We keep getting asked for a cutting table by trim shops that make car mats, leather covers and foam inserts. They cut by hand or send the work out, and both are slow. I'd like us to build a CNC oscillating knife table for them, about 120 a year. The working area is 2500 x 1600 mm, for single sheets up to 20 mm thick and 100 kg on the table. It should cut and crease in one job without anyone changing tools, with up to 3 kg per tool, and take the flat 50 x 6 x 1 mm blades they already buy. Top speed is 1.2 m/s. Contours should be within 0.5 mm, and a hand-sized piece mustn't wander when it's cut free.

These shops are cramped and run two shifts. Everything, including what moves, has to stay inside a 4 x 2.5 m bay. People pick parts off by hand, so the surface should be 750 to 1000 mm above the floor. They'll move it with a 1.5 tonne truck, so it must weigh less than that. The supply is 380 V three-phase with neutral, 9.5 kW at most. Jobs arrive by network cable or USB stick. The knife drive should run 8,000 hours before an overhaul.

Someone will reach across it while it runs. It has to stop before anything moving gets to them, and there must be a stop button within reach wherever they work. Build cost should stay under €18,000, and I don't want much money tied up in tooling. How you make it and who supplies it is up to you.

**Design reasoning**

## What the brief fixes

The bay rules out anything that moves the sheet far. The supply sets the suction: seven servos (3 x 0.4 + 4 x 0.1 kW) and about 0.4 kW of knife drive and controls leave 7.5 kW for a blower and all motor losses. At 120 a year, pieces are sawn, laser-cut, folded, milled or turned; only one die is worth paying for.

The worst loads are the gantry stopping from 1.2 m/s and the knife's own shaking.

## Main choices

| Question | Chosen | Rejected, and why |
|---|---|---|
| What moves | Gantry over a fixed bed | A bed travelling 2,500 sweeps over 5 m, against 4 m, and carries the 100 kg sheet with it |
| Long drive | Rack and pinion on both sides | A 25 mm ball screw 2.9 m long whirls near 400 rpm, 0.13 m/s at 20 mm lead. Driving one side only pushes about 890 off the gantry's middle, with guide blocks just 152 apart to keep it square |
| Holding the sheet | Vacuum in eight zones | Clamps stand in the tools' way. One undivided bed leaks through every uncovered hole |
| Two operations | Two fixed stations 80 apart | A tool changer adds a mechanism; a second station costs 80 mm of cross travel |
| Bed | Welded steel tube | A 40 mm cast-iron plate of this size weighs 1.4 t alone |

## A bed that is ground once

Side beams are 100 x 150 x 5 tube, cross members 100 x 100 x 5, on six levelling feet. The tubes are welded and stress-relieved. Flat bars are then stitched on, and the seats of rails, racks and deck are ground in one clamping. Straightness comes from the grinder, so the welding can be ordinary.

Each zone is a 15 mm aluminium plate with routed channels under a 2 mm perforated skin. Its 395 holes of 2 mm add up to 1,241 mm², matching the valve's 40 mm bore (1,257 mm²). All eight zones open would ask four times what the 57 mm main pipe passes, so uncovered zones are shut. Felt lies on top at 870 above the floor, and the space below takes blower, manifold and cabinet.

## Gantry

The beam is an 80 x 120 aluminium extrusion, the one piece with a die. Its front wall is 12 thick behind the rail seats, so both rails screw straight into it. With I about 6.5 x 10⁶ mm⁴, a 19 kg head at mid-span bends it 0.05 mm.

Size 20 rails carry the gantry, size 15 the head, size 12 the lifts. Dowels between beam, shoes and end plates keep it square.

X and Y share one gearbox: a 24:96 belt stage and a 24-tooth, module 1.5 pinion. Three alike should cost less than bought low-backlash reducers.

| Axis | Needed | Available |
|---|---|---|
| X | 1.2 m/s, about 84 kg moving (estimate) | 3,000 rpm / 4 x 113 mm = 1.41 m/s; 1.27 N m x 4 / 18 mm = 282 N, 250 after losses, per side; three times that at peak |
| Y | 1.2 m/s, 19 kg | One such drive |
| Lifts | 60 N weight + 230 N shaking | 0.32 N m on 5 mm lead: 400 N, 360 after losses; brake in the motor |
| Steering | Turn the blade at corners | 0.32 x 3, less losses: 0.9 N m at 1,000 rpm |

Past the field a sensor triggers a quick stop. At 1,500 N, 91 kg (rotors included) stops in 44 mm, and reaction time makes it about 47; two 3 kg tools add 2. The X buffer is at least 50 away, the Y buffer 27, which a head with 3 kg tools may just touch. If the drives lose power instead, the gantry with its rotors and 3 kg tools brings about 68 J to two 40 J buffers; the head brings about 19 J to one of 20 J. But with the head at one end, some 42 of the 68 J fall on one X buffer, and the Y buffer's 1 J in hand rests on an estimated mass: both must be larger before release.

## A knife that shakes at 300 Hz

A 150 W motor turns a 0.8 mm eccentric at 18,000 rpm for a 1.6 mm stroke. The moving parts weigh about 80 g: 0.08 x 0.0008 x 1,885² = 227 N. Every gram costs force, so rod and clevis are 7075 aluminium and the shaft is flattened to 3.5. The crank pin runs in a 6001 ball bearing, good for roughly 10,000 h at that load. The wrist bush sees 230 / (5 x 8) = 6 MPa.

The blade steers under a crank housing that doesn't turn, through an angular-contact pair in the clevis. The motor cable therefore never winds up. A bronze fork steers the shaft with 0.06 play, half a degree each way at the blade.

## Pieces and processes

| Family | Material | Process and what it asks |
|---|---|---|
| Frame, manifold | S235; manifold caps DC01 | Sawn tube and flat with laser-cut plates, welded; threads cut after welding |
| Zone plates, skins | 6061, 5052 | Routed; laser-cut |
| Covers, panels, trays | DC01, 2 mm; head cover 5052 | Laser, brake; inside radius 2, larger only on the end bands' top edge and the head cover's back |
| Beam | 6063 | Extruded; rail seats milled in one set-up |
| End plates, gearboxes, lifts | 6061 | Milled, mostly from two sides; bearing necks turned |
| Pinion shafts | 42CrMo4 | Turned, hobbed, hardened, ground |
| Steering sleeves | 42CrMo4 | Seats, thread and bore turned in one chucking |
| Knife parts | 7075, 6061, steel, bronze | Turned and milled; the shaft's flats ground |
| Trims | ABS | Routed, sprayed |

Bought: rails, racks, ball screws, servos, belts, bearings, blower, valves, cable chains and controls.

## Cables and stopping

Twelve cables pass the X chain; seven go on to the head, joined by an earth wire from the beam. Each motor cable runs unbroken from its drive; the knife's ends at a socket on the head, so the tool unplugs.

Stop buttons sit on both gantry arms and the console. Three light beams cross the table: two 32 above the felt, one higher at the rear.

## Assembly and service

Weld and grind the frame; fit blower, valves and cabinet; lower the zone plates; fit rails and racks. The gantry is built on a bench with its head and slid on from the end, then gearboxes, stops, end panels and felt follow. Tools drop in last, each under one collar.

An X gearbox comes out through a hatch under the motor hood. The cabinet door lifts off. One zone plate off lets the blower be hoisted out.

## Check against the brief

| Target | Verdict |
|---|---|
| 2500 x 1600, both tools | Met: travel 2,648 x 1,736, needing 2,500 x 1,680 |
| 20 mm sheet | Met: 25 under the nose with the tip 3 into the felt |
| Cut and crease; 50 x 6 x 1 blades | Met: each tool has its own lift; the blade's seat is 6.04 wide and takes 12 of its length |
| 3 kg a tool, 100 kg sheet | Met by calculation: a lift needs 290 N of its 360; the sheet's 1 kN, even all on the middle of one cross member, bends it 0.12 mm, and the tip reaches 3 into the felt |
| 1.2 m/s | Met: 1.41 available |
| 0.5 mm contours | To be tested; rack backlash is 0.05 |
| Hand-sized pieces stay put | To be tested; holes are 40 apart |
| 4 x 2.5 m bay | Met: 3.42 x 2.27 m swept |
| Surface 750–1000 | Met: 870 |
| Under 1.5 t | Met: about 1.2 t, to be weighed. But a 1.5 t truck probably can't lift it: fork trucks are usually rated with the load's centre 500 from the forks' heel, and here it lies over 930 out, which leaves roughly 1 t. The buyer must be asked for the truck's load chart and, if that falls short, needs a larger truck for the move |
| 380 V, 9.5 kW | Missed in peaks: blower and servos are rated 5.5 + 1.6 = 7.1 kW and draw 8.9 even at 80 % efficiency; knife drive and controls make it 9.3. But X and Y accelerating with full force at 1.2 m/s take 2.7 kW, not their rated 1.2, so the controller must limit acceleration near top speed. A 7.5 kW blower would bring the rated powers alone to 9.5, with motor losses on top; the smaller one costs suction |
| Network or USB | Met: both are at one panel socket, and each has its own data cable from the controller |
| 8,000 h knife drive | To be tested; the bushes may wear first |
| Stops before contact | Missed |
| Stop button within reach | Missed: two travel with the gantry and one is on the console, so with the gantry at the front there is none within reach at the rear. Pull-wire stop switches must run along both long sides and the rear; how they pass the X chain and the gantry's columns and still stay within reach has to be worked out |
| Under €18,000 | Not costed, which must be done before release; shared gearboxes, stock tube and a single die serve it |

The missed stop before contact in detail: the front beam leads the blade by 89. Stopping takes up to 49 of that, which leaves 33 ms at full speed for light sensor and relay to react. The knife motor, higher up, reaches ahead of that beam. Going rearward, the low beam leads the cable tray by only 29. The gantry's side arms have no beam along their path, and a hand that comes in from a long side between the two low beams meets the head's cross travel without breaking either. Safety laser scanners at two opposite corners of the base must stop the machine, all but the blower that holds the sheet, as soon as anyone walks up to it. How far out they look has to be worked out from the measured stopping time; they add to the build cost, cutting pauses whenever someone comes near, and a job started at the console must wait until the operator has stepped away. Until that is solved, people have to stay outside a marked zone while it runs.

Two smaller trade-offs: the rearmost 476 of the deck only supports the sheet, and a sheet whose top curls higher than about 30 above the felt trips the low beams.

I have yet to put the scanners, pull-wires and larger buffers into the model below. All three hold up its release, as does the costing.

design.py (build123d, millimetres) builds the pieces and their assembly, and ends with product, the parts list, where each made piece names the folder of its shop programs. Its other words: bodies: what moves as one, the first standing still; joins: how the copies of a body hold; joints: a tree, each at 0 in the pose drawn; stops: copies that meet at the end of a range; loops: pins that close a linkage; couples: gears, screws, belts and cables; cables: drawn only; order: each copy with the way it comes from, and how far; show: about six seconds of the product at work; slings: cloth or cord fast to two bodies; carries: the load of its use; yearly: how many are made in a year; spec: the ratings, loads, sizes and flows of such a product; drives: what moves each axis; tools: tool points with their payload; unit: two parts of one bought reducer or screw. Part 1 of 6:

FILE: design.py
"""Flatbed oscillating-knife cutter, 2500 x 1600: vacuum table, gantry, and a head with a knife and a creasing wheel."""

import math
from functools import cache

from build123d import *


PX, NX, PY, NY, PZ, NZ = (1, 0, 0), (-1, 0, 0), (0, 1, 0), (0, -1, 0), (0, 0, 1), (0, 0, -1)
ORIGIN = (0, 0, 0)
CUT = Mode.SUBTRACT

# ---------------------------------------------------------------- shop standards
SHEET, BEND_R = 2, 2  # all folded covers
CLINCH_HOLE, STUD_HOLE = 5.4, 5  # for a self-clinching nut M4 and a self-clinching stud M5
CORNER_GAP = 0.3  # between the flanges of a box
LEAD_IN, GRIP, PIN_GRIP, BOND = 0.5, 0.01, 0.02, 0.03  # a ring or pin is pressed by its grip; the knife's rings are bonded, with BOND of play
NIP = 0.1  # a ring stands so proud of its seat, for its keeper to clamp it
BELT_PLAY = 1.5  # a motor slides so far each way to tension its belt
PITCH = {3: 0.5, 4: 0.7, 5: 0.8, 6: 1, 8: 1.25, 12: 1.75, 16: 2}
CLEAR = {3: 3.4, 4: 4.5, 5: 5.5, 6: 6.6, 8: 9}
SINK = {3: (6, 3.2), 4: (8, 4.4), 5: (9.5, 6), 6: (11, 6.5), 8: (15, 8.5)}  # counterbore: across, deep
CAP_HEAD = {3: (5.5, 2.5), 4: (7, 3), 5: (8.5, 4), 6: (10, 5), 8: (13, 6)}  # ISO 4762: head, key
NUT, WASHER = {4: (7, 3.2), 5: (8, 4.7), 16: (24, 14.8)}, {3: (7, 0.5), 5: (10, 1)}  # ISO 4032 and 7089: across, high
BEARINGS = {"608": (8, 22, 7), "688": (8, 16, 5), "705 pair": (5, 14, 10), "708 pair": (8, 22, 14), "3805": (25, 37, 10), "6001": (12, 28, 8),
            "6809": (45, 58, 7), "6901": (12, 24, 6), "6902": (15, 28, 7)}
PIPE_THREAD, G_PITCH = {"G1 1/2": 47.8, "G2": 59.6}, 2.309  # ISO 228
REAM_STOCK = 0.2
# Each pair of dowels is pressed into one piece; the other has a hole for the first and, along their line, a slot for the second
DOWEL_D, DOWEL_SLOT = 4 - PIN_GRIP, {d: (d + 1, d + 0.04) for d in (4, 6)}

# ---------------------------------------------------------------- base, outside
HALF_L, HALF_W = 1490, 930
SKIRT_Z, BAND_Z, SLOT_Z, DECK_Z = 135, 740, 760, 866
BAND_X, BAND_R = (1452, 1540), 10
BAND_SCREW_X = (1462, 1480)
PANEL_L, PANEL_X = 1451, 726
PANEL_SCREW_X, PANEL_LIPS = (-650, 0, 650), (20, 74)
DOOR_SEAM, DOOR_SCREW_X, STRIP_SCREW_X = 455, (-650, 0, 420), (490, 650)  # the far rear panel is a door and a fixed strip
DOOR_PIN_X, DOOR_PIN_NECK, DOOR_PIN_HOLE, HANDLE_X, HANDLE_Z, HANDLE_SPAN = (-1200, -500), 6, 10, (-1395, -370), 520, 120  # it hangs on two pins
VENTS = ((405, 40), (590, 60))  # height and count of the slots that air the blower's motor
END_SCREW_Y, END_SCREW_Z, END_RETURN = (-600, -200, 200, 600), 722, 37
EDGE_Y, EDGE_Z = 902, 819
EDGE_SCREW_X = (-1400, -800, -150, 150, 800, 1400)
FELT_L, FELT_T = 3056, 4
TRIM_T, BADGE_T = 12, 3
SIDE_TRIM_Z = (240, 347, 618)
REAR_TRIM = [(0, SIDE_TRIM_Z[0]), (0, SIDE_TRIM_Z[1]), (-350, SIDE_TRIM_Z[1], 40), (-755, SIDE_TRIM_Z[2], 40),
             (-1335, SIDE_TRIM_Z[2], 20), (-1335, 525, 40), (-1095, SIDE_TRIM_Z[0], 40)]
FRONT_TRIM = [(1, SIDE_TRIM_Z[0]), (1370, SIDE_TRIM_Z[0], 15), (1370, SIDE_TRIM_Z[1], 15), (1, SIDE_TRIM_Z[1])]
END_TRIM = [(-805, 250, 20), (868, 250, 12), (868, 303, 12), (-325, 303, 10), (-372, 388, 20), (-870, 388, 15), (-870, 360, 20)]
# The long trims grow and shrink on strips of foam tape; none crosses the door's seam
TAPE_L, TAPE_W, TAPE_T = 400, 25, 1.5
REAR_TAPES, FRONT_TAPES = [(-480, 265), (-480, 322), (-885, 265), (-730, 450), (-1100, 593)], [(x, z) for x in (230, 1140) for z in (265, 322)]
END_TAPES = [(-570, 276), (35, 276), (640, 276), (-620, 360)]
FOOT_D, FOOT_M, FOOT_H = 100, 16, 190

# ---------------------------------------------------------------- welded frame
# The tubes are welded and stress-relieved first. Pads, bars, strips and spines are then set true against straightedges and stitched on,
# and the seats of rails, racks and deck are ground in one clamping.
SKIN_T, ZONE_T, DECK_PAD_T, DECK_PAD_W, SIDE_PAD_W, SPINE = 2, 15, 6, 70, 30, (20, 39.5)
ZONE_Z = DECK_Z - SKIN_T - ZONE_T
FRAME_Z = ZONE_Z - DECK_PAD_T
FRAME_X, FRAME_Y = HALF_L - SHEET, 850
SIDE_TUBE, CROSS_TUBE, TIE_TUBE, BATTEN_TUBE, MANIFOLD_TUBE = (100, 150, 5), (100, 100, 5), (80, 80, 4), (40, 40, 4), (200, 100, 3)
TAPPED_TUBE = (80, 80, 5)  # ties that take M5 and more
CROSS_L = 2 * (FRAME_Y - SIDE_TUBE[0])
LEG_W, TIE_W = CROSS_TUBE[0], TIE_TUBE[0]
LEG_X, LEG_Y = FRAME_X - LEG_W / 2, HALF_W - SHEET - BATTEN_TUBE[0] - LEG_W / 2
CAP_T, SOLE_T = 10, 15
LEG_Z = (156, FRAME_Z - SIDE_TUBE[1] - CAP_T)
TIE_Z, TIE_L, TIE_X = 220, 2 * LEG_Y - LEG_W, FRAME_X - TIE_W / 2
FLOOR_Z = TIE_Z + TIE_W / 2
SILL_Y = (TIE_L + TIE_W) / 2
END_RAIL_Z = FRAME_Z - CROSS_TUBE[1] - TIE_W / 2
BATTEN_Z, BATTEN_L = (180, 665), 2900
PAD, RACK_BAR, DATUM_STRIP, GRIND_STOCK = (10, 40), (30, 45), (3, 7.5), 0.5
RACK_BAR_Y, RACK_BAR_Z = FRAME_Y + RACK_BAR[0] / 2, DECK_Z - SHEET - RACK_BAR[1] / 2

# ---------------------------------------------------------------- vacuum deck and blower
ZONE_L = FRAME_X / 2
ZONE_X = [(k - 1.5) * ZONE_L for k in range(4)]
ZONE_OUTLINE = [(-ZONE_L / 2 + 0.5, 0.5, 2), (ZONE_L / 2 - 0.5, 0.5, 2), (ZONE_L / 2 - 0.5, FRAME_Y - 0.5, 2), (-ZONE_L / 2 + 0.5, FRAME_Y - 0.5, 2)]
GRID = 40
CHANNEL_Y = [25 + GRID * k for k in range(21)]
CHANNEL_W, CHANNEL_DEEP, CHANNEL_L, SHORT_CHANNEL_L, COLLECTOR_W = 28, 10, 730, 660, 60
ZONE_SCREW_INSET, ZONE_SCREW_Y = 25, (CHANNEL_Y[2], CHANNEL_Y[17])
ZONE_SCREWS = [(s * (ZONE_L / 2 - ZONE_SCREW_INSET), y, ZONE_T) for s in (-1, 1) for y in ZONE_SCREW_Y]
PORT_Y = CHANNEL_Y[1]
RISER_D, RISER_L, MAIN_D, PIPE_WALL, GLUE_PLAY = 50, 60, 63, 3, 0.2
MANIFOLD_L, MANIFOLD_Z, MANIFOLD_PORT = 2350, (500, 600), 44
VALVE_H, VALVE_BORE, VALVE_THREAD, NIPPLE_L, WELD_SOCKET = 90, 40, PIPE_THREAD["G1 1/2"], 20, (56, 25)
VALVE_Z = MANIFOLD_Z[1] + WELD_SOCKET[1]
BLOWER_X, BLOWER_Y, BLOWER_PORT_X, BLOWER_PORT_Z, BLOWER_THREAD = 1050, 190, 75, 62, PIPE_THREAD["G2"]  # it is hoisted out between the members, with one zone plate off
MOUNT_H, MOUNT_X, MOUNT_Y = 30, 155, (110, 330)
BLOWER_Z = FLOOR_Z + MOUNT_H
FILTER_X, FILTER_D, FILTER_L, SPIGOT_L = BLOWER_X - BLOWER_PORT_X, 160, 300, 30
HOSE_WALL, HOSE_LEG, ZONE_HOSE_L, CLIP_W = 4, 40, 110, 12
HOSE_SPAN = sum(MANIFOLD_Z) / 2 - BLOWER_Z - BLOWER_PORT_Z  # of both U-shaped hoses
EXHAUST_TILT, SILENCER_D, SILENCER_L, SILENCER_FOOT_X, SILENCER_FOOT_T = 17, 100, 500, 62, 3  # the hot air leaves through the far side
EXHAUST_X = BLOWER_X + BLOWER_PORT_X + HOSE_SPAN * math.cos(math.radians(EXHAUST_TILT))
EXHAUST_Z = BLOWER_Z + BLOWER_PORT_Z + HOSE_SPAN * math.sin(math.radians(EXHAUST_TILT))
EXHAUST_HOLE, EXHAUST_END = MAIN_D + 5, HALF_W + 20
RELIEF_X = 500

# ---------------------------------------------------------------- profile rails: width, height, screw, counterbore; blocks: width, length, underside, top, holes along and across, screw, thread
RAIL = {20: (20, 17.5, 5, (9.5, 8.5)), 15: (15, 15, 4, (7.5, 5.3)), 12: (12, 8, 3, (6, 4.5))}
BLOCK = {20: (44, 78, 4.6, 30, 36, 32, 5, 6), 15: (34, 61, 4.3, 28, 26, 26, 4, 5), 12: (27, 45, 3, 13, 20, 20, 3, 3.5)}
RAIL_PLAY = 0.05
X_RAIL_L, X_RAIL_Y, X_RAIL_Z = 2940, FRAME_Y + PAD[0], 788
X_RAIL_PITCH = [60 * k for k in range(-24, 25)]
X_RAIL_HOLES = X_RAIL_PITCH[::2]  # every second hole has a screw
Y_RAIL_L, Y_RAIL_DZ = 1960, 35
Y_RAIL_HOLES = [60 * k for k in range(-16, 17)]
Z_RAIL_L, Z_RAIL_Z, Z_RAIL_DY, Z_BLOCK_Z = 170, -41.5, 20, (-55.5, 1.5)
Z_RAIL_HOLES = [25 * k for k in range(-3, 4)]
BUFFER_D, BUFFER_BORE, BUFFER_H, BUFFER_SEAT, STOP_D = 20, 13.5, 12, 6, 14  # posts in the Y rails' last holes keep the blocks on
Y_POSTS = (Y_RAIL_HOLES[0], Y_RAIL_HOLES[-1])

# ---------------------------------------------------------------- ends of travel
# Past the working field a dog trips the drives' quick stop; from 1200 mm/s X then needs 47 and Y 25. Buffers follow, which meet spacer and striker, never a guide block.
FIELD_L, FIELD_W, DOG_CLEAR = 2500, 1600, 1
X_STOP, X_STOP_BOLT_DZ, X_BUFFER_Y = (25, 64, 40), 11, 908
Y_BUFFER_X, Y_BUFFER_END, BUFFER_BLOCK, BUFFER_BLOCK_SCREWS = 98, 933, (26, 45, 28), (20, 35)
X_BUFFER, Y_BUFFER = (32, 45, 8), (22, 25, 6)  # across, long, stud; they give 25 and 11
STRIKER, STRIKER_SCREW_DY = (21, 80, 28), 31
DOG_T, DOG_W, X_DOG_L, Y_DOG_L, DOG_INSET, DOG_GAP = 4, 20, 160, 50, 12, 2
PAD_L = X_RAIL_L + 2 * X_STOP[0]

# ---------------------------------------------------------------- racks, and the gearbox that X and Y share
MODULE, PINION_TEETH, X_RACK_TEETH, Y_RACK_TEETH, BACKLASH = 1.5, 24, 600, 400, 0.05
TOOTH, PINION_R = math.pi * MODULE, MODULE * PINION_TEETH / 2
RACK_W, RACK_BACK, RACK_SCREW_BACK, RACK_SCREW_PITCH = 15, 18.5, 10.5, 250
X_RACK_HOLES, Y_RACK_HOLES = ([RACK_SCREW_PITCH * (k + 0.5) for k in range(-n, n)] for n in (6, 4))
X_PINION_Z = 796.5
CASE_OUTLINE = [(-52, -52, 8), (116, -52, 8), (116, 52, 8), (-52, 52, 8)]
CASE_T, CASE_FLOOR, LID_T = 26, 5, 10
CASE_BOLTS = [(u, v) for u in (-43, 108) for v in (-43, 43)]
LID_SCREWS, LID_DOWELS = [(55, 43), (108, 0)], [(u, 30) for u in (-46, 108)]
MOTOR_AT = (70, -20)  # suits a 342-3GT belt on 24 and 96 teeth
NUT_BAR_L, NUT_BAR_W, NUT_BAR_T, LID_WEB = 60, 10, 6, 3.5
LID_FLOAT, WAVE_H = 0.015, 1  # the lid's bearing slides in its seat, on a wave washer that preloads both
NUT_GROOVE = (NUT_BAR_L + 2 * BELT_PLAY + 1, NUT_BAR_W + 0.4)
NECK_L, NECK_D, NECK_PILOT = 46, 40, 22
NECK_SCREWS = [(15.5 * math.cos(a), 15.5 * math.sin(a)) for a in (0, 2 * math.pi / 3, 4 * math.pi / 3)]
NECK = [(9, 4, 0.3), (9, 8 - NECK_L), (12.5, 8 - NECK_L), (12.5, 7 - NECK_L), (14 - GRIP / 2, 7 - NECK_L), (14 - GRIP / 2, -NECK_L, LEAD_IN), (NECK_D / 2, -NECK_L, LEAD_IN), (NECK_D / 2, 0, 0.3),
        (NECK_PILOT / 2 - 0.015, 0), (NECK_PILOT / 2 - 0.015, 4, LEAD_IN)]  # its shoulder meets the outer ring only
PINION_Z, PULLEY_SEAT, SHAFT_END, SHAFT_THREAD = (-68, -52), 6, 35.5, 11
PINION_SHAFT = [(0, PINION_Z[0]), (PINION_R + MODULE, PINION_Z[0]), (PINION_R + MODULE, PINION_Z[1]), (9.5, PINION_Z[1], LEAD_IN), (9.5, -NECK_L),
                (7.5, -NECK_L), (7.5, 9 - NECK_L, 0.4), (7.1, 9 - NECK_L), (7.1, PULLEY_SEAT), (6, PULLEY_SEAT), (6, SHAFT_END, LEAD_IN), (0, SHAFT_END)]
KEY_W, KEY_L, KEY_Z, KEY_DEEP = 4, 18, 17, 2.5  # DIN 6885 A
# servo flanges: square, pilot, pilot height, bolt circle, screw, flange, shaft, shaft length
SERVO = {60: (60, 50, 3, 70, 5, 7.5, 14, 30), 40: (40, 30, 2.5, 46, 4, 5, 8, 25)}
AXIS_MOTOR_L, LIFT_MOTOR_L, STEER_MOTOR_L, PLUG_H = 88, 110, 76, 8
AXIS_PLUG, LIFT_PLUG, STEER_PLUG = 52, 85, 69

# ---------------------------------------------------------------- gantry: x from its centre
GANTRY_X = 345
X_BLOCK_DX = 76
END_PLATE_Y, END_PLATE_T, END_PLATE_W, END_PLATE_Z = 934, 15, 206, 735
CASE_Y = END_PLATE_Y + END_PLATE_T
SPACER_L, SPACER_W, SPACER_H = 50, 42, END_PLATE_Y - X_RAIL_Y - BLOCK[20][3]
BEAM_W, BEAM_H, BEAM_X, BEAM_Z = 80, 120, 45, 978
BEAM_BOTTOM = BEAM_Z - BEAM_H / 2
SEAT_W, SEAT_H, SEAT_STOCK = 20, 1, 0.5
BEAM_PORTS = [(x, z) for x in (-27, 27) for z in (12, 48)]
BEAM_ROOMS = [[(-35, -50), (28, -50), (28, 4), (19, 4), (19, 9), (-19, 9), (-19, 4), (-35, 4)],
              [(-19, 15), (19, 15), (19, 20), (28, 20), (28, 40), (19, 40), (19, 52), (-19, 52), (-19, 40), (-35, 40), (-35, 20), (-19, 20)]]
BEAM_WAY_Y, BEAM_WAY_Z, BEAM_WAY_D = 1015, -22, 30
SHOE_REACH, SHOE_T, SHOE_LEG, SHOE_H, SHOE_DX = 89, 13, 18, 68, 22
SHOE_UP, SHOE_ACROSS = (34, 74), (32, 56)  # bolts into the beam, bolts into the end plate
SHOE_DOWEL_D, SHOE_DOWELS_UP, SHOE_DOWELS_ACROSS = 6 - PIN_GRIP, [(u * SHOE_DX, sum(SHOE_UP) / 2) for u in (-1, 1)], [(u * 33, sum(SHOE_ACROSS) / 2) for u in (-1, 1)]
X_SENSOR, HUB_AT, HUB_SIZE = (60, 840), (-80, 850), (30, 50, 22)
EARTH_BAR, GANTRY_BAR_AT, COLUMN_EARTH, Y_TRAY_EARTH = (16, 58, 15), (1045, 974), (80, 965), 890
COLUMN_W, COLUMN_Y, COLUMN_Z = 210, (950, 1060), (683, 1066)
COLUMN_H, COLUMN_MID = COLUMN_Z[1] - COLUMN_Z[0], sum(COLUMN_Z) / 2
COLUMN_SLANT = [(950, 915), (982, 952), (1000, COLUMN_Z[1] - 3)]
BEAM_L = 2 * (COLUMN_Y[1] - SHEET)
HOOD_Y, HOOD_Z, HOOD_LAP = 1078, (708, 935), 18
HOOD_SCREW_Y, HOOD_SCREW_Z = 1049, (735, 908)
HATCH, HATCH_Z, COLUMN_WAY_X = (130, 190), 828, -59  # the gearbox comes out through the hatch under the hood
GUARD_L, GUARD_H, GUARD_D, GUARD_X, GUARD_Z = 500, 116, 70, -17, 1008
GUARD_SCREW_X, GUARD_LIP, GUARD_BUTTON, GUARD_EYE, GUARD_WAY_X, GUARD_WAY_D = 200, 18, 35, -220, -45, 24
GUARD_LEADS_Y = 1028  # the guard arm's leads lean out to here, beyond the reach of the Y chain's bend
# Three light beams cross the table: one between the guard arms' rear ends, and two 32 over the felt, behind the beam and ahead of the tools
LOW_EYE_X, FRONT_EYE_X, EYE_Z, EYE_HOLE = -90, 350, 902, 12.5
FRONT_EYE, FRONT_EYE_SCREW_DX = (32, 20, 12), 11
EYE_BRACKET_T, EYE_BRACKET_W, EYE_BRACKET_Z, EYE_BRACKET_SCREWS = 4, 22, 852, (77, 95)
GUARD_TRIM = [(-240, -56), (207, -56), (207, -46), (-140, -46, 6), (-203, 2, 5), (-240, 2, 4)]
COLUMN_TRIM = [(989, 748, 3), (1010, 748, 3), (1010, 945, 10), (1046, 1040, 3), (1025, 1040, 3), (989, 950, 10)]
Y_TRAY_L, Y_TRAY_W, Y_TRAY_SCREWS, Y_TRAY_SLOT = 1860, 66, (-880, -440, 0, 440, 880), 7.5  # the middle screw locates it, the others sit in slots

# ---------------------------------------------------------------- cable chains: bend's centre, upper run, lower run
CHAIN_W, CHAIN_H, CHAIN_R, CHAIN_PITCH, CHAIN_CHEEK, CHAIN_TONGUE, CHAIN_BAR, CHAIN_SCREW_DY = 55, 40, 75, 47, 4, 24, 3, 14
Y_CHAIN_AT, Y_CHAIN_RUNS = (-29.5, -450, 1022), (470, 425)  # long enough for the whole travel
X_CHAIN_AT, X_CHAIN_RUNS = (945, 1020, COLUMN_Z[0] - CHAIN_R - CHAIN_H / 2), (520, 925)
X_TRAY_X, X_TRAY_W, X_TRAY_SCREWS, X_TRAY_EARTH = (-150, 1440), 125, (-100, 200, 600, 1000, 1400), (-131, 1005)
X_TRAY_Z, Y_TRAY_Z = (at[2] - CHAIN_R - CHAIN_H / 2 for at in (X_CHAIN_AT, Y_CHAIN_AT))
X_TRAY_SCREW_Z, PANEL_WAY = X_TRAY_Z - 22, (-105, X_TRAY_Z + 32, 70, 54)

# ---------------------------------------------------------------- head: from the carriage plate's face, its middle, and the top of the holders
PLATE_T, PLATE_W, PLATE_Z = 12, 176, (-143, 170)
HEAD_X, HEAD_Y, HEAD_Z = BEAM_X + BEAM_W / 2 + BLOCK[15][3] + PLATE_T, 45, 1065
Y_BLOCK_DY, STATION_DY = 40, 40
Y_BLOCKS = [(y, BEAM_Z - HEAD_Z + z) for z in (-Y_RAIL_DZ, Y_RAIL_DZ) for y in (-Y_BLOCK_DY, Y_BLOCK_DY)]
SHELF_X, SHELF_Z, SHELF_T, SHELF_W, SHELF_SCREWS = -120, 30, 12, 172, (-47, -33, 33, 47)
Y_PINION = (-66, -32)
Y_RACK_X = HEAD_X + Y_PINION[0] - PINION_R
BRACKET_X, BRACKET_Y, BRACKET_Z, BRACKET_SCREWS = -186, (-50, 86), 10, (-20, 55)
BOARD_AT, BOARD_SIZE, BOARD_T, BOARD_LIFT = (-156, 58), (56, 52), 1.6, 8
HEAD_EARTH = (-134, 22)
BOARD_HOLES = [(x, y) for x in (-23, 23) for y in (-21, 21)]
BOARD_INLET, BOARD_SOCKETS = (4, -19.5), [(x, y) for y in (20, 6) for x in (-12, 0, 12)]
*SENSOR_SOCKETS, LASER_SOCKET = BOARD_SOCKETS  # three pins at 24 V; two pins at 5 V
SCREW_X, STEER_X, TOOL_X = 37, 79, 136  # ball screw, steering motor, tool; the last two suit a 3M-240 belt
LEAD, LIFT_RANGE = 5, (-48, 18)
BAR_X, BAR_W, BAR_SCREWS, BAR_DOWELS, BAR_WAY_X, DOWEL_DEEP = 57, 156, (-66, 0, 66), (-40, 40), 26, 8
FOOT_BAR_Z, FOOT_BAR_T, FOOT_BAR_SCREWS, LASER_AT = -139, 12, (-76, 0, 76), (100, -84)
FOOT_BAR = [(0, -94), (110, -94, 9), (110, -74, 9), (50, -74, 7), (50, 82, 6), (0, 82)]
THRUST_BAR_Z, THRUST_BAR_T, MOTOR_BAR_Z, MOTOR_BAR_T = 48, 18, 107, 10
THRUST_TOP, KEEPER_DY, Z_SENSOR = THRUST_BAR_Z + THRUST_BAR_T, 17, (30, 70)
COUPLING_Z, COUPLING_L, COUPLING_SCREWS, COUPLING_BORES = 78, 25, (5.5, 19.5), (6, 8)  # the screw's end steps down, so that its M8 x 1 nut passes
SLIDE_T, SLIDE_W, HOLDER_H, HOLDER_W, HOLDER_NOSE, HOLDER_CHAMFER = 8, 74, 70, 72, 35, 12
HOLDER_X = BLOCK[12][3] + SLIDE_T
SLIDE_Z = (FOOT_BAR_Z + FOOT_BAR_T - LIFT_RANGE[0], THRUST_BAR_Z - LIFT_RANGE[1])  # its ends are the lift's stops, 1 short of the deck and of the sensor
HOLDER_SCREWS, HOLDER_DOWELS = [(s * 31, sum(Z_BLOCK_Z) / 2) for s in (-1, 1)], [(s * Z_RAIL_DY, Z_BLOCK_Z[0]) for s in (-1, 1)]
NUT_D, NUT_FLANGE, NUT_SCREW_DY, POCKET_W, POCKET_ROOF = 24, 10, 16, 46, 6
STEER_NUT_SEAT = (14.2, 7.1, 3.2)  # holds an M4 nut against turning
RING_SCREWS = [(x, y) for x in (-25, 25) for y in (-25, 25)]
POST_X, POST_DY, POST_H, INDEX_AT = -37, 27, 50, (-20, 30)
SHOULDER_D, SHOULDER_L, STOPPER_SLOT = 8, 4, (10, 8.5)  # the crank cover floats on a shoulder screw in each post, so that only its bearing locates the housing
COVER_FOOT_Z = POST_H + (SHOULDER_L - SHEET) / 2
COVER_W, COVER_SCREW_Z = PLATE_W + 2 * SHEET, (20, 150)
COVER = [(61, -9), (61, 250), (-80, 250, 25), (-80, 113), (-192, 62), (-192, -9)]
WINDOW_Y, WINDOW_Z, COVER_LIP_Z, KNIFE_SOCKET_AT = (-22, 74), 193, 22, (74, 225)
KNIFE_SOCKET_M, KNIFE_PLUG_Z = 16, (4, 44)
HEAD_TRIM = [(59, 106), (59, 118), (-70, 114, 10), (-158, 74), (-153, 68), (-68, 98, 10)]

# ---------------------------------------------------------------- steering sleeve and tools: radius, height over the holder's top, chamfer
SLEEVE_R, TOOL_R, SLEEVE_TOP, SLEEVE_END, SLEEVE_SEAT, SLEEVE_THREAD = 22.5, 20, 37, -76, -66, 18  # M45 x 1, bore 40 H7
FLANGE_TOP, SHANK_R, CLOCK_Z, CLOCK_D, CLOCK_DEEP = SLEEVE_TOP + 4, TOOL_R - 0.02, 22, 3 - PIN_GRIP, 11  # the pin is in its slot 6 before the collar's thread starts
CLOCK_SLOT, CLOCK_FLARE, SPANNER_HOLE = 3.04, 7, (4, 4)
CLOCK_END = CLOCK_Z - 1  # the slot runs on under the pin, so that the tool seats on its flange
INDEX_W, INDEX_Z = 8, -73  # the notch that the index sensor reads
SLEEVE = [(TOOL_R, SLEEVE_END, 0.3), (24.5, SLEEVE_END, 0.3), (24.5, SLEEVE_SEAT), (SLEEVE_R, SLEEVE_SEAT), (SLEEVE_R, SLEEVE_TOP, 0.7), (TOOL_R, SLEEVE_TOP, LEAD_IN)]
OUTER_SPACER = [(26.5, SLEEVE_SEAT + 7, 0.3), (28.95, SLEEVE_SEAT + 7, 0.3), (28.95, NIP - 7, 0.3), (26.5, NIP - 7, 0.3)]
SLEEVE_NUT_R, SLEEVE_NUT_H, SLEEVE_NUT_NOTCH = 29, 6, 45  # the first notch lies so many degrees from its locking screw
COLLAR_Z, COLLAR_THREAD, COLLAR_R = (27, 44), 38.5, 30
COLLAR = [(SLEEVE_R, COLLAR_Z[0], 0.3), (COLLAR_R, COLLAR_Z[0], 1), (COLLAR_R, COLLAR_Z[1], 1), (19, COLLAR_Z[1], 0.3), (19, FLANGE_TOP),
          (SLEEVE_R - 0.54, FLANGE_TOP), (SLEEVE_R - 0.54, COLLAR_THREAD), (SLEEVE_R, COLLAR_THREAD)]
TOOL_SHANK = [(15, SLEEVE_END), (SHANK_R, SLEEVE_END, 1), (SHANK_R, SLEEVE_TOP), (21.7, SLEEVE_TOP), (21.7, FLANGE_TOP)]
BARREL_END, NOSE_Z, NOSE_SCREW_Z, HOUSING_Z, BUSH_L = -96, (-122, -84), -90, (46, 112), 15
BUSH_Z, BARREL_FLOOR, BARREL_TOP = (BARREL_END, 10), 29, HOUSING_Z[0] + BEARINGS["3805"][2]
BARREL = [(6, BARREL_END, 0.3), (11.975, BARREL_END, LEAD_IN), (11.975, NOSE_Z[1]), (15, NOSE_Z[1]), *TOOL_SHANK, (14, FLANGE_TOP), (14, HOUSING_Z[0]),
          (12.5 - BOND / 2, HOUSING_Z[0]), (12.5 - BOND / 2, BARREL_TOP, LEAD_IN), (10.25, BARREL_TOP, 0.3), (10.25, BARREL_FLOOR), (6, BARREL_FLOOR)]
NOSE = [(5, NOSE_Z[0]), (15, NOSE_Z[0], 1.5), (15, NOSE_Z[1], 0.3), (12, NOSE_Z[1], LEAD_IN), (12, NOSE_Z[0] + 2), (5, NOSE_Z[0] + 2)]
# At 18000 rpm the plunger's 80 g pull with 230 N, 150 N of it through the swivel.
THROW, CRANK_Z, WRIST_Z, WRIST_D, SWIVEL_Z = 0.8, 86, 62, 5, 37
SWIVEL_TOP, SWIVEL_RING_M, SWIVEL_RING_PITCH, CLEVIS_Z = SWIVEL_Z + BEARINGS["705 pair"][2], 16, 0.75, (SWIVEL_Z - 6, WRIST_Z + 6)
TIP_Z, BLADE_L, BLADE_W, BLADE_T, BLADE_SHANK = -150, 50, 6, 1, 12
BLADE_SEAT = BLADE_W + 0.04
BLADE_TOP = TIP_Z + BLADE_L
SHAFT_FOOT = BLADE_TOP - BLADE_SHANK
CLAMP_SCREW_Z, CLAMP_R, DIMPLE = SHAFT_FOOT + 5.5, 7.5, (3.2, 0.8)
FLATS_Z, FLATS_W, FLATS_RUN = (-78, 6), 3.5, 10  # two long ground flats lighten the shaft, and a greased bronze fork steers it by them
GUIDE_KEY_D, GUIDE_KEY_L, GUIDE_KEY_Z, GUIDE_SLOT, GUIDE_SLOT_L = 14, 30, -60, FLATS_W + 0.06, 20
GUIDE_HEAD_R, GUIDE_PRONG_R, GUIDE_ROOT = GUIDE_KEY_D / 2 + 0.025, GUIDE_KEY_D / 2 - 0.01, GUIDE_KEY_L - GUIDE_SLOT_L  # only its solid end is pressed, so that the slot keeps its width
GUIDE_KEY = [(0, 0), (GUIDE_HEAD_R, 0, LEAD_IN), (GUIDE_HEAD_R, GUIDE_ROOT - 2), (GUIDE_PRONG_R, GUIDE_ROOT - 1), (GUIDE_PRONG_R, GUIDE_KEY_L, LEAD_IN), (0, GUIDE_KEY_L)]
KNIFE_SHAFT = [(0, SHAFT_FOOT), (4, SHAFT_FOOT, 0.3), (4, SWIVEL_Z - 0.5), (3.4, SWIVEL_Z - 0.5), (3.4, SWIVEL_Z), (2.5, SWIVEL_Z), (2.5, SWIVEL_TOP - 0.2, 0.3), (0, SWIVEL_TOP - 0.2)]
BLADE_CLAMP = [(4.015, SHAFT_FOOT + 1, 0.3), (CLAMP_R, SHAFT_FOOT + 1, LEAD_IN), (CLAMP_R, BLADE_TOP - 2, LEAD_IN), (4.015, BLADE_TOP - 2, 0.3)]
CLEVIS_THREAD, CLEVIS_MINOR = SWIVEL_Z - 1.5, SWIVEL_RING_M / 2 - 0.4
CLEVIS = [(0, SWIVEL_TOP + 4), (5.75, SWIVEL_TOP + 4), (5.75, SWIVEL_TOP), (7, SWIVEL_TOP), (7, SWIVEL_Z + NIP, 0.3), (CLEVIS_MINOR, SWIVEL_Z + NIP), (CLEVIS_MINOR, CLEVIS_THREAD),
          (SWIVEL_RING_M / 2, CLEVIS_THREAD), (SWIVEL_RING_M / 2, CLEVIS_Z[0]), (9.75, CLEVIS_Z[0], 0.3), (9.75, SWIVEL_Z + 2), (8.5, SWIVEL_Z + 4), (8.5, CLEVIS_Z[1], LEAD_IN), (0, CLEVIS_Z[1])]
ROD_T, CLEVIS_SLOT, CLEVIS_FLOOR = 8, 8.2, WRIST_Z - 7
ROD_L = CRANK_Z - THROW - WRIST_Z
ECCENTRIC = [(0, 0), (6 + GRIP / 2, 0, 0.3), (6 + GRIP / 2, ROD_T), (8, ROD_T), (8, ROD_T + 0.5), (11.5, ROD_T + 0.5), (11.5, 17, 0.3), (0, 17)]
ECCENTRIC_FLAT, ECCENTRIC_SCREW_Z = 4.5, 13
HOUSING_X, HOUSING_W, HOUSING_WALL, CRANK_ROOM, THROAT = (-22, 24), 52, 6, 36, 35  # with motor and fork out, plunger and rod lift out through the throat
CAP_D, CAP_L, KNIFE_PILOT = 38, 9, 22
BEARING_CAP = [(0, -NIP), (CAP_D / 2 - 0.01, -NIP, 0.3), (CAP_D / 2 - 0.01, CAP_L, LEAD_IN), (11 - GRIP / 2, CAP_L, 0.3), (11 - GRIP / 2, 2),
               (9.5, 2), (9.5, 1.2), (0, 1.2)]  # it stands proud of the housing, so that the crank cover clamps it
KNIFE_MOTOR_D, KNIFE_MOTOR_L, KNIFE_MOTOR_SHAFT, KNIFE_SHAFT_REACH, KNIFE_LEAD_L = 72, 90, 8, 44, 16
KNIFE_MOTOR_SCREWS = [(y, CRANK_Z + z) for y in (-21.5, 21.5) for z in (-21.5, 21.5)]
FORK_END, FORK_SLOT, FORK_ROOF, WHEEL_Z = -143, 6.2, -117, TIP_Z + 15
CREASER = [(0, FORK_END), (15, FORK_END, 1.5), *TOOL_SHANK, (12, FLANGE_TOP), (12, 62, 1.5), (0, 62)]
WHEEL = [(4, -3), (11, -3), (15, -0.4), (15, 0.4), (11, 3), (4, 3)]

# ---------------------------------------------------------------- console
ARM_Y, ARM_Z, ARM_D, ARM_WALL, ARM_R, ARM_REACH, ARM_RISE, ARM_STUB, TILT = 700, 700, 28, 2.5, 42, 112, 68, 28, 3
SOCKET_D, SOCKET_WALL, SOCKET_L = 35, 3.5, 52
FLANGE_W, FLANGE_T = 64, 6
FLANGE_SCREWS = [(u, v) for u in (-22, 22) for v in (-18, 18)]
DESK_W, DESK_L, DESK_H, DESK_AT, DESK_SCREW_X, DESK_FLOOR_T = 208, 400, 76, (46, -40), 70, 10
SCREEN_AT, SCREEN_CUT = (0, -72), (138, 192)  # cut-out of a 7 inch panel
SCREEN_SCREWS = [(x, y) for x in (-75, 75) for y in (-90, 90)]
DESK_STOP, DESK_BUTTONS, BUTTON_HOLE = (-25, 105), [(45, 80), (45, 135)], 22.5  # 22 mm operators

# ---------------------------------------------------------------- cabinet: place on its back, and width, height, depth of each device
CABINET_L, CABINET_H, CABINET_D, CABINET_X, CABINET_Y = 1100, 380, 286, -750, 640
CABINET_SCREW_X = (-400, 100, 400)
DEVICES = {"Servo drive": ([(-350 + 60 * k, 80) for k in range(7)], (42, 160, 130)), "Knife driver": ([(80, 80)], (36, 120, 76)),
           "Motion controller": ([(240, 80)], (200, 120, 45)), "Power supply": ([(430, 80)], (86, 125, 128)),
           "Trunk terminals": ([(-460, 75)], (60, 90, 120)), "Valve relays": ([(-330, -110)], (190, 70, 25)), "Mains filter": ([(400, -110)], (60, 100, 70)),
           "Earth bar": ([(335, -100)], EARTH_BAR)}
DIN_AT, DIN_L, DIN_SCREWS = (70, -110), 460, (-215, 215)  # TS 35 x 7.5
DIN_DEVICES = {"Breaker": (170, (72, 82, 72)), "Drive breaker": (112, (36, 82, 72)), "Drive contactor": (65, (45, 78, 86)), "Blower contactor": (10, (45, 125, 92)),
               "Backup contactor": (-38, (45, 78, 86)), "Safety relay": (-86, (45, 100, 112)), "Fuse terminals": (-128, (33, 72, 60)), "Supply breaker": (-170, (36, 82, 72))}
TAB, TAB_T = 10, 2
CABINET_WAY, FIELD_WAY, FAN_AT, FAN_SCREW, MAINS_AT = (75, 185, 54, 70), (-110, 150, 54, 70), (60, 130), 52.5, (300, 110)
ISOLATOR_AT, ISOLATOR_SIZE, DATA_SOCKET_AT = (-235, 590), (44, 54, 55), (-235, 395)
CABINET_EARTH, FRAME_EARTH_X, STRIP_EARTH, DOOR_EARTH = (335, -165), -90, (-240, 480), (-320, 480)

# of the gantry's centre and the carriage's middle: the field, which ends with the deck and which both tools cover, and the travel from buffer to buffer
X_FIELD = (FRAME_X - HEAD_X - TOOL_X - FIELD_L, FRAME_X - HEAD_X - TOOL_X)
Y_FIELD = FIELD_W / 2 + STATION_DY
X_TRAVEL = [s * (X_RAIL_L / 2 - X_BUFFER[1] - X_BLOCK_DX - SPACER_L / 2) for s in (-1, 1)]
Y_TRAVEL = [s * (Y_BUFFER_END - Y_BUFFER[1] - STRIKER[1] / 2) for s in (-1, 1)]
X_DOGS = (X_FIELD[0] - DOG_CLEAR + X_SENSOR[0] - X_DOG_L, X_FIELD[1] + DOG_CLEAR + X_SENSOR[0])  # their rear ends
Y_DOG = Y_FIELD + DOG_CLEAR


# ================================================================ features, used inside a BuildPart
def about(size, centre=0):
    return centre - size / 2, centre + size / 2


def facing(point, way):
    return Location(Plane(origin=point, z_dir=way))


def at_z(points, z):
    return [(x, y, z) for x, y in points]


def at_x(x, points):
    return [(x, y, z) for y, z in points]


def oblong(u, v, radius=0):
    return [(u[0], v[0], radius), (u[1], v[0], radius), (u[1], v[1], radius), (u[0], v[1], radius)]


def block(x, y, z, mode=Mode.ADD):
    with Locations((sum(x) / 2, sum(y) / 2, sum(z) / 2)):
        Box(x[1] - x[0], y[1] - y[0], z[1] - z[0], mode=mode)


def boss(points, way, d, length, mode=Mode.ADD):
    with Locations(*[facing(p, way) for p in points]):
        Cylinder(d / 2, length, align=(Align.CENTER, Align.CENTER, Align.MIN), mode=mode)


def drill(points, way, d, depth):
    boss(points, way, d, depth, CUT)


def sunk(points, way, m, depth):
    """Clearance holes, counterbored for cap screws."""
    drill(points, way, CLEAR[m], depth)
    drill(points, way, *SINK[m])


def tapped(points, way, m, depth):
    """Blind threads; the core hole runs three pitches further."""
    drill(points, way, m, depth)
    drill(points, way, m - PITCH[m], depth + 3 * PITCH[m])


def countersink(points, way, d, depth):
    with Locations(*[facing(p, way) for p in points]):
        Cone(d / 2, d / 2 - depth, depth, align=(Align.CENTER, Align.CENTER, Align.MIN), mode=CUT)


def blind(points, way, d, depth):
    """Drilled holes that end in the drill's point."""
    drill(points, way, d, depth)
    with Locations(*[facing(Vector(p) + Vector(way) * depth, way) for p in points]):
        Cone(d / 2, 0.05, 0.3 * d - 0.03, align=(Align.CENTER, Align.CENTER, Align.MIN), mode=CUT)


def reamed(points, way, d, depth):
    """Blind holes for pins; the reamer stops 0.5 short."""
    drill(points, way, d, depth - 0.5)
    blind(points, way, round(d - REAM_STOCK, 1), depth)


def flush(points, way, m, depth):
    """Clearance holes, countersunk for ISO 10642."""
    drill(points, way, CLEAR[m], depth)
    countersink(points, way, 2.25 * m, (2.25 * m - CLEAR[m]) / 2)


def seat(points, way, d, depth):
    """A bore that fits, with its lead-in."""
    drill(points, way, d, depth)
    countersink(points, way, d + 2 * LEAD_IN, LEAD_IN)


def bearing_seat(points, way, bearing, play=-GRIP):
    _, outside, width = BEARINGS[bearing]
    seat(points, way, outside + play, width)


def slots(points, way, length, width, depth, along=PX):
    """Round-ended."""
    with BuildSketch(*[Plane(origin=p, x_dir=along, z_dir=way) for p in points]) as sketch:
        SlotOverall(length, width)
    extrude(sketch.sketch, depth, dir=way, mode=CUT)


def prism(plane, corners, length, mode=Mode.ADD):
    """Extrudes an outline; a corner's third number is its radius."""
    with BuildSketch(plane) as sketch:
        Polygon(*[c[:2] for c in corners], align=None)
        for c in corners:
            if len(c) > 2 and c[2]:
                fillet(sketch.vertices().sort_by_distance((c[0], c[1], 0))[0], c[2])
    extrude(sketch.sketch, length, dir=plane.z_dir, mode=mode)


def across_y(y):
    """The plane at y on which an outline is drawn in x and z; it extrudes toward -y."""
    return Plane.XZ.offset(-y)


def tangent_hull(a, ra, b, rb):
    """Sketches two circles and the tangents between them."""
    turn, lean = math.atan2(b[1] - a[1], b[0] - a[0]), math.acos((ra - rb) / math.dist(a, b))
    p, q, r, s = [(c[0] + k * math.cos(turn + t), c[1] + k * math.sin(turn + t)) for c, k, t in ((a, ra, lean), (a, ra, -lean), (b, rb, -lean), (b, rb, lean))]
    with BuildSketch() as sketch:
        with BuildLine():
            ThreePointArc(p, (a[0] - ra * math.cos(turn), a[1] - ra * math.sin(turn)), q)
            Line(q, r)
            ThreePointArc(r, (b[0] + rb * math.cos(turn), b[1] + rb * math.sin(turn)), s)
            Line(s, p)
        make_face()
    return sketch.sketch


def chamfered(profile):
    """A half section with its chamfers cut."""
    points = []
    for before, corner, after in zip(profile[-1:] + profile, profile, profile[1:] + profile[:1]):
        here = corner[:2]
        points += [tuple(h + (n - h) * corner[2] / math.dist(here, near[:2]) for h, n in zip(here, near)) for near in (before, after)] if len(corner) > 2 else [here]
    return [p for p, q in zip(points, points[1:] + points[:1]) if math.dist(p, q) > 1e-6]


def turned(profile, mode=Mode.ADD):
    with BuildSketch(Plane.XZ) as section:
        Polygon(*chamfered(profile), align=None)
    revolve(section.sketch, Axis.Z, mode=mode)


def hexagon(across_flats, z, mode=Mode.ADD):
    with BuildSketch(Plane.XY.offset(z[0])) as sketch:
        RegularPolygon(across_flats / 2, 6, major_radius=False)
    extrude(sketch.sketch, z[1] - z[0], mode=mode)


def folded(plane, path, length):
    """Sheet that lies left of a path, folded at each corner; a third number is a larger outside radius."""
    ways = [Vector(b[0] - a[0], b[1] - a[1]).normalized() for a, b in zip(path, path[1:])]
    right, left = [], []
    for corner, a, b in zip(path, ways[:1] + ways, ways + ways[-1:]):
        shift = Vector(-a.Y - b.Y, a.X + b.X) * (SHEET / (1 + a.dot(b)))
        outer, turn = corner[2] if len(corner) > 2 else BEND_R + SHEET, a.cross(b).Z
        radii = (0, 0) if abs(turn) < 1e-6 else (outer, outer - SHEET) if turn > 0 else (outer - SHEET, outer)
        right.append((*corner[:2], radii[0]))
        left.append((corner[0] + shift.X, corner[1] + shift.Y, radii[1]))
    prism(plane, right + left[::-1], length)


def tray(length, width, ends, sides):
    """A floor on z = 0 with four flanges: ends are their heights at -x and +x, sides at -y and +y."""
    x, y, bend, gap = length / 2, width / 2, BEND_R + SHEET, SHEET + CORNER_GAP
    folded(across_y(y - bend), [(-x, ends[0]), (-x, 0), (x, 0), (x, ends[1])], width - 2 * bend)
    folded(Plane.YZ.offset(bend - x), [(-y, sides[0]), (-y, 0), (y, 0), (y, sides[1])], length - 2 * bend)
    for sign, end, side in zip((-1, 1), ends, sides):
        block(about(SHEET, sign * (x - SHEET / 2)), about(width - 2 * gap), (bend, end))
        block(about(length - 2 * gap), about(SHEET, sign * (y - SHEET / 2)), (bend, side))


def box_tube(section, length):
    """Hollow section along x, about the origin."""
    w, h, wall = section
    with BuildSketch(Plane.YZ) as sketch:
        RectangleRounded(w, h, 2 * wall)
        RectangleRounded(w - 2 * wall, h - 2 * wall, wall, mode=CUT)
    extrude(sketch.sketch, length / 2, both=True)


def block_holes(size):
    return [(u * BLOCK[size][4] / 2, v * BLOCK[size][5] / 2) for u in (-1, 1) for v in (-1, 1)]


def servo_holes(frame, centre=(0, 0)):
    """Four holes on a 60 mm flange, two on a 40 mm one."""
    r = SERVO[frame][3] / 2 * math.sqrt(0.5)
    return [(centre[0] + u * r, centre[1] + v * r) for u in (-1, 1) for v in (-1, 1) if frame == 60 or u == v]


def chain_screws(centre):
    return centre - CHAIN_SCREW_DY, centre + CHAIN_SCREW_DY


def plain_tube(section, length):
    with BuildPart() as part:
        box_tube(section, length)
    return part.part


def flat_piece(corners, thickness):
    with BuildPart() as part:
        prism(Plane.XY, corners, thickness)
    return part.part


def ring(outside, bore, length):
    with BuildPart() as part:
        boss([ORIGIN], PZ, outside, length)
        drill([ORIGIN], PZ, bore, length)
    return part.part


def turned_piece(profile):
    with BuildPart() as part:
        turned(profile)
    return part.part


# ================================================================ frame
def make_side_beam():
    return plain_tube(SIDE_TUBE, 2 * FRAME_X)


DECK_SCREWS = [(s * x, u * ZONE_SCREW_INSET) for s in (-1, 1) for x in ZONE_SCREW_Y for u in (-1, 1)]


def deck_member():
    with BuildPart() as part:
        box_tube(CROSS_TUBE, CROSS_L)
        drill(at_z(DECK_SCREWS, CROSS_TUBE[1] / 2), NZ, 5, CROSS_TUBE[2])
    return part.part


def make_cross_member():
    return deck_member()


def make_end_member():
    return deck_member()


def deck_seat(length, width, height, screws=()):
    """A flat bar whose ground top, on z = 0, carries the zone plates."""
    with BuildPart() as part:
        block(about(length), about(width), (-height, 0))
        if screws:
            drill(at_z(screws, 0), NZ, 5, height)
    return part.part


def make_deck_pad():
    return deck_seat(CROSS_L, DECK_PAD_W, DECK_PAD_T, DECK_SCREWS)


def make_side_pad():
    return deck_seat(2 * FRAME_X, SIDE_PAD_W, DECK_PAD_T)


def make_spine():
    return deck_seat(ZONE_L - LEG_W, *SPINE)


def make_end_spine():
    return deck_seat(LEG_X - ZONE_L - LEG_W, *SPINE)


def make_leg():
    return plain_tube(CROSS_TUBE, LEG_Z[1] - LEG_Z[0])


def make_leg_cap():
    with BuildPart() as part:
        prism(Plane.XY, oblong(about(LEG_W), (CROSS_L / 2 - LEG_Y, LEG_W / 2), 5), CAP_T)
        drill([(0, 28, 0)], PZ, 14, CAP_T)  # vents the leg
    return part.part


def make_sole_plate():
    with BuildPart() as part:
        prism(Plane.XY, oblong(about(LEG_W), about(LEG_W), 10), SOLE_T)
        drill([ORIGIN], PZ, FOOT_M, SOLE_T)
    return part.part


def make_sill():
    return plain_tube(TIE_TUBE, LEG_X - LEG_W)


def make_cabinet_sill():
    with BuildPart() as part:
        box_tube(TAPPED_TUBE, LEG_X - LEG_W)
        drill([(CABINET_X - x + LEG_X / 2, 0, TIE_W / 2) for x in CABINET_SCREW_X], NZ, 5, TAPPED_TUBE[2])
        drill([(FRAME_EARTH_X + LEG_X / 2, 0, TIE_W / 2)], NZ, 5, TAPPED_TUBE[2])  # earth screw, masked
    return part.part


def make_floor_tie():
    return plain_tube(TIE_TUBE, TIE_L)


def make_end_tie():
    with BuildPart() as part:
        box_tube(TIE_TUBE, TIE_L)
        drill([(y, -TIE_W / 2, 0) for y in END_SCREW_Y], PY, 4, TIE_TUBE[2])
    return part.part


def make_end_rail():
    with BuildPart() as part:
        box_tube(TAPPED_TUBE, CROSS_L)
        drill([(y, -TIE_W / 2, END_SCREW_Z - END_RAIL_Z) for y in END_SCREW_Y], PY, 4, TAPPED_TUBE[2])
        drill([(ARM_Y + u, -TIE_W / 2, ARM_Z + v - END_RAIL_Z) for u, v in FLANGE_SCREWS], PY, 5, TAPPED_TUBE[2])
        drill([(ARM_Y, -TIE_W / 2, ARM_Z - END_RAIL_Z)], PY, 20, TIE_W)  # way for the console's cable
    return part.part


NEAR_SCREW_X = [s * PANEL_X + x for s in (-1, 1) for x in PANEL_SCREW_X]
FAR_SCREW_X = [x - PANEL_X for x in DOOR_SCREW_X + STRIP_SCREW_X] + [x + PANEL_X for x in PANEL_SCREW_X]

def batten(screws):
    with BuildPart() as part:
        box_tube(BATTEN_TUBE, BATTEN_L)
        drill([(x, BATTEN_TUBE[0] / 2, 0) for x in screws], NY, 4, BATTEN_TUBE[2])
    return part.part


def make_batten():
    return batten(NEAR_SCREW_X)


def make_cabinet_batten():
    return batten([*FAR_SCREW_X, *DOOR_PIN_X])


BEARER_X = (TIE_X + ZONE_L) / 2


def make_bearer():
    with BuildPart() as part:
        box_tube(TAPPED_TUBE, TIE_X - ZONE_L - TIE_W)
        drill([(BLOWER_X + s * MOUNT_X - BEARER_X, 0, TIE_W / 2) for s in (-1, 1)], NZ, 8, TAPPED_TUBE[2])  # these studs only locate the mounts, which are in compression
        drill([(EXHAUST_X + s * SILENCER_FOOT_X - BEARER_X, 0, TIE_W / 2) for s in (-1, 1)], NZ, 5, TAPPED_TUBE[2])
    return part.part


def make_manifold_post():
    return plain_tube(TIE_TUBE, MANIFOLD_Z[0] - FLOOR_Z)


X_STOP_X = X_RAIL_L / 2 + X_STOP[0] / 2


def make_rail_pad():
    with BuildPart() as part:
        Box(PAD_L, *PAD)
        block(about(X_RAIL_L), (PAD[0] / 2, PAD[0] / 2 + GRIND_STOCK), (-PAD[1] / 2, -RAIL[20][0] / 2))  # under the datum strip
        drill([(x, PAD[0] / 2, 0) for x in X_RAIL_HOLES], NY, 5, PAD[0])
        drill([(u * X_STOP_X, PAD[0] / 2, v * X_STOP_BOLT_DZ) for u in (-1, 1) for v in (-1, 1)], NY, 8, PAD[0])
    return part.part


RACK_EDGE, RACK_SEAT = X_PINION_Z + PINION_R + RACK_BACK - RACK_BAR_Z, RACK_BAR[0] / 2 - GRIND_STOCK


def make_rack_bar():
    with BuildPart() as part:
        Box(2 * FRAME_X, *RACK_BAR)
        block(about(2 * FRAME_X), (RACK_SEAT, RACK_BAR[0] / 2), (-RACK_BAR[1] / 2, RACK_EDGE), CUT)
        tapped([(x, RACK_SEAT, X_PINION_Z + PINION_R + RACK_SCREW_BACK - RACK_BAR_Z) for x in X_RACK_HOLES], NY, 5, 10)
        tapped([(x, 0, RACK_BAR[1] / 2) for x in (*EDGE_SCREW_X, *BAND_SCREW_X, *(-x for x in BAND_SCREW_X))], NZ, 4, 9)
    return part.part


def make_datum_strip():
    """Its ground edge, on z = 0, lines up an HGR20 rail or a rack's back."""
    with BuildPart() as part:
        block(about(X_RAIL_L), (0, DATUM_STRIP[0]), (-DATUM_STRIP[1], 0))
    return part.part


# ================================================================ vacuum
def make_manifold():
    with BuildPart() as part:
        box_tube(MANIFOLD_TUBE, MANIFOLD_L)
        top, wall = MANIFOLD_TUBE[1] / 2, MANIFOLD_TUBE[2]
        drill([(x, s * PORT_Y, top) for x in ZONE_X for s in (-1, 1)], NZ, MANIFOLD_PORT, wall)
        drill([(RELIEF_X, 0, -top)], PZ, MANIFOLD_PORT, wall)
        drill([(FILTER_X, -MANIFOLD_TUBE[0] / 2, 0)], PY, MAIN_D - 2 * PIPE_WALL, wall)
    return part.part


def make_manifold_cap():
    return flat_piece(oblong(about(MANIFOLD_TUBE[0]), about(MANIFOLD_TUBE[1]), 2 * MANIFOLD_TUBE[2]), SHEET)


MANIFOLD_SPIGOT_L = FILTER_L + SPIGOT_L - BLOWER_Y - MANIFOLD_TUBE[0] / 2


def make_manifold_spigot():
    return ring(MAIN_D, MAIN_D - 2 * PIPE_WALL, MANIFOLD_SPIGOT_L)


def make_riser():
    return ring(RISER_D, RISER_D - 2 * PIPE_WALL, RISER_L)


def channel_length(y):
    return SHORT_CHANNEL_L if y in ZONE_SCREW_Y else CHANNEL_L


def make_zone_plate():
    with BuildPart() as part:
        prism(Plane.XY, ZONE_OUTLINE, ZONE_T)
        with BuildSketch(Plane.XY.offset(ZONE_T)):
            for y in CHANNEL_Y:
                with Locations((0, y)):
                    SlotOverall(channel_length(y), CHANNEL_W)
            with Locations((0, FRAME_Y / 2)):
                Rectangle(COLLECTOR_W, CHANNEL_Y[-1] - CHANNEL_Y[0])
        extrude(amount=-CHANNEL_DEEP, mode=CUT)
        drill([(0, PORT_Y, 0)], PZ, RISER_D + GLUE_PLAY, ZONE_T)
        sunk(ZONE_SCREWS, NZ, 5, ZONE_T)
    return part.part


def make_zone_skin():
    with BuildPart() as part:
        prism(Plane.XY, ZONE_OUTLINE, SKIN_T)
        drill([(GRID * k, y, 0) for y in CHANNEL_Y for k in range(-9, 10) if abs(GRID * k) < channel_length(y) / 2], PZ, 2, SKIN_T)
        drill([(x, y, 0) for x, y, _ in ZONE_SCREWS], PZ, 10, SKIN_T)  # over the screws, clear of the channels
    return part.part


def make_felt():
    return flat_piece(oblong(about(FELT_L), about(2 * FRAME_Y), 3), FELT_T)


# ================================================================ panels and trim
def side_panel(span=about(PANEL_L), screws=PANEL_SCREW_X):
    """The outer face lies on y = 0, the lower edge on z = 0."""
    high = SLOT_Z - SKIRT_Z
    folded(Plane.YZ.offset(span[0]), [(-PANEL_LIPS[0], 0), (0, 0), (0, high), (-PANEL_LIPS[1], high)], span[1] - span[0])
    drill([(x, 0, z - SKIRT_Z) for x in screws for z in BATTEN_Z], NY, CLEAR[4], SHEET)


def make_side_panel():
    with BuildPart() as part:
        side_panel()
    return part.part


def make_blower_panel():
    with BuildPart() as part:
        side_panel()
        drill([(x - PANEL_X, 0, X_TRAY_SCREW_Z - SKIRT_Z) for x in X_TRAY_SCREWS if x > 0], NY, CLINCH_HOLE, SHEET)
        drill([(EXHAUST_X - PANEL_X, 0, EXHAUST_Z - SKIRT_Z)], NY, EXHAUST_HOLE, SHEET)
        with BuildSketch(Plane.XZ):
            for z, count in VENTS:
                with Locations((0, z - SKIRT_Z)), GridLocations(20, 0, count, 1):
                    SlotOverall(70, 8, rotation=90)
        extrude(amount=SHEET, mode=CUT)
    return part.part


DOOR_DROP = (DOOR_PIN_HOLE - DOOR_PIN_NECK) / 2
HANDLE_SCREWS = [(x, HANDLE_Z + s * HANDLE_SPAN / 2) for x in HANDLE_X for s in (-1, 1)]


def make_cabinet_door():
    with BuildPart() as part:
        side_panel((-PANEL_L / 2, DOOR_SEAM - 0.5), DOOR_SCREW_X)
        drill([(DOOR_EARTH[0] + PANEL_X, 0, DOOR_EARTH[1] - SKIRT_Z)], NY, STUD_HOLE, SHEET)
        drill([(x + PANEL_X, 0, BATTEN_Z[1] - DOOR_DROP - SKIRT_Z) for x in DOOR_PIN_X], NY, DOOR_PIN_HOLE, SHEET)
        drill([(x + PANEL_X, 0, z - SKIRT_Z) for x, z in HANDLE_SCREWS], NY, CLEAR[5], SHEET)
    return part.part


def make_cable_panel():
    """Keeps the isolator, the cables and the chain tray when the door is off."""
    with BuildPart() as part:
        side_panel((DOOR_SEAM + 0.5, PANEL_L / 2), STRIP_SCREW_X)
        x, z, w, h = PANEL_WAY
        drill([(x + PANEL_X, 0, X_TRAY_SCREW_Z - SKIRT_Z) for x in X_TRAY_SCREWS if x < 0], NY, CLINCH_HOLE, SHEET)
        prism(Plane.XZ, oblong(about(w, x + PANEL_X), about(h, z - SKIRT_Z), 10), SHEET, CUT)
        drill([(x + PANEL_X, 0, z - SKIRT_Z) for x, z in (ISOLATOR_AT, DATA_SOCKET_AT)], NY, BUTTON_HOLE, SHEET)
        drill([(STRIP_EARTH[0] + PANEL_X, 0, STRIP_EARTH[1] - SKIRT_Z)], NY, STUD_HOLE, SHEET)
    return part.part


def end_panel():
    folded(Plane.XY, [(-END_RETURN, -HALF_W), (0, -HALF_W), (0, HALF_W), (-END_RETURN, HALF_W)], BAND_Z - SKIRT_Z)
    drill([(0, y, z - SKIRT_Z) for y in END_SCREW_Y for z in (TIE_Z, END_SCREW_Z)], NX, CLEAR[4], SHEET)


def make_rear_panel():
    with BuildPart() as part:
        end_panel()
    return part.part


def make_front_panel():
    with BuildPart() as part:
        end_panel()
        drill([(0, ARM_Y + u, ARM_Z + v - SKIRT_Z) for u, v in FLANGE_SCREWS], NX, CLEAR[5], SHEET)
        drill([(0, ARM_Y, ARM_Z - SKIRT_Z)], NX, 22, SHEET)
    return part.part


BAND_W, BAND_H, BAND_L = BAND_X[1] - BAND_X[0], DECK_Z - BAND_Z, 2 * (HALF_W - SHEET)
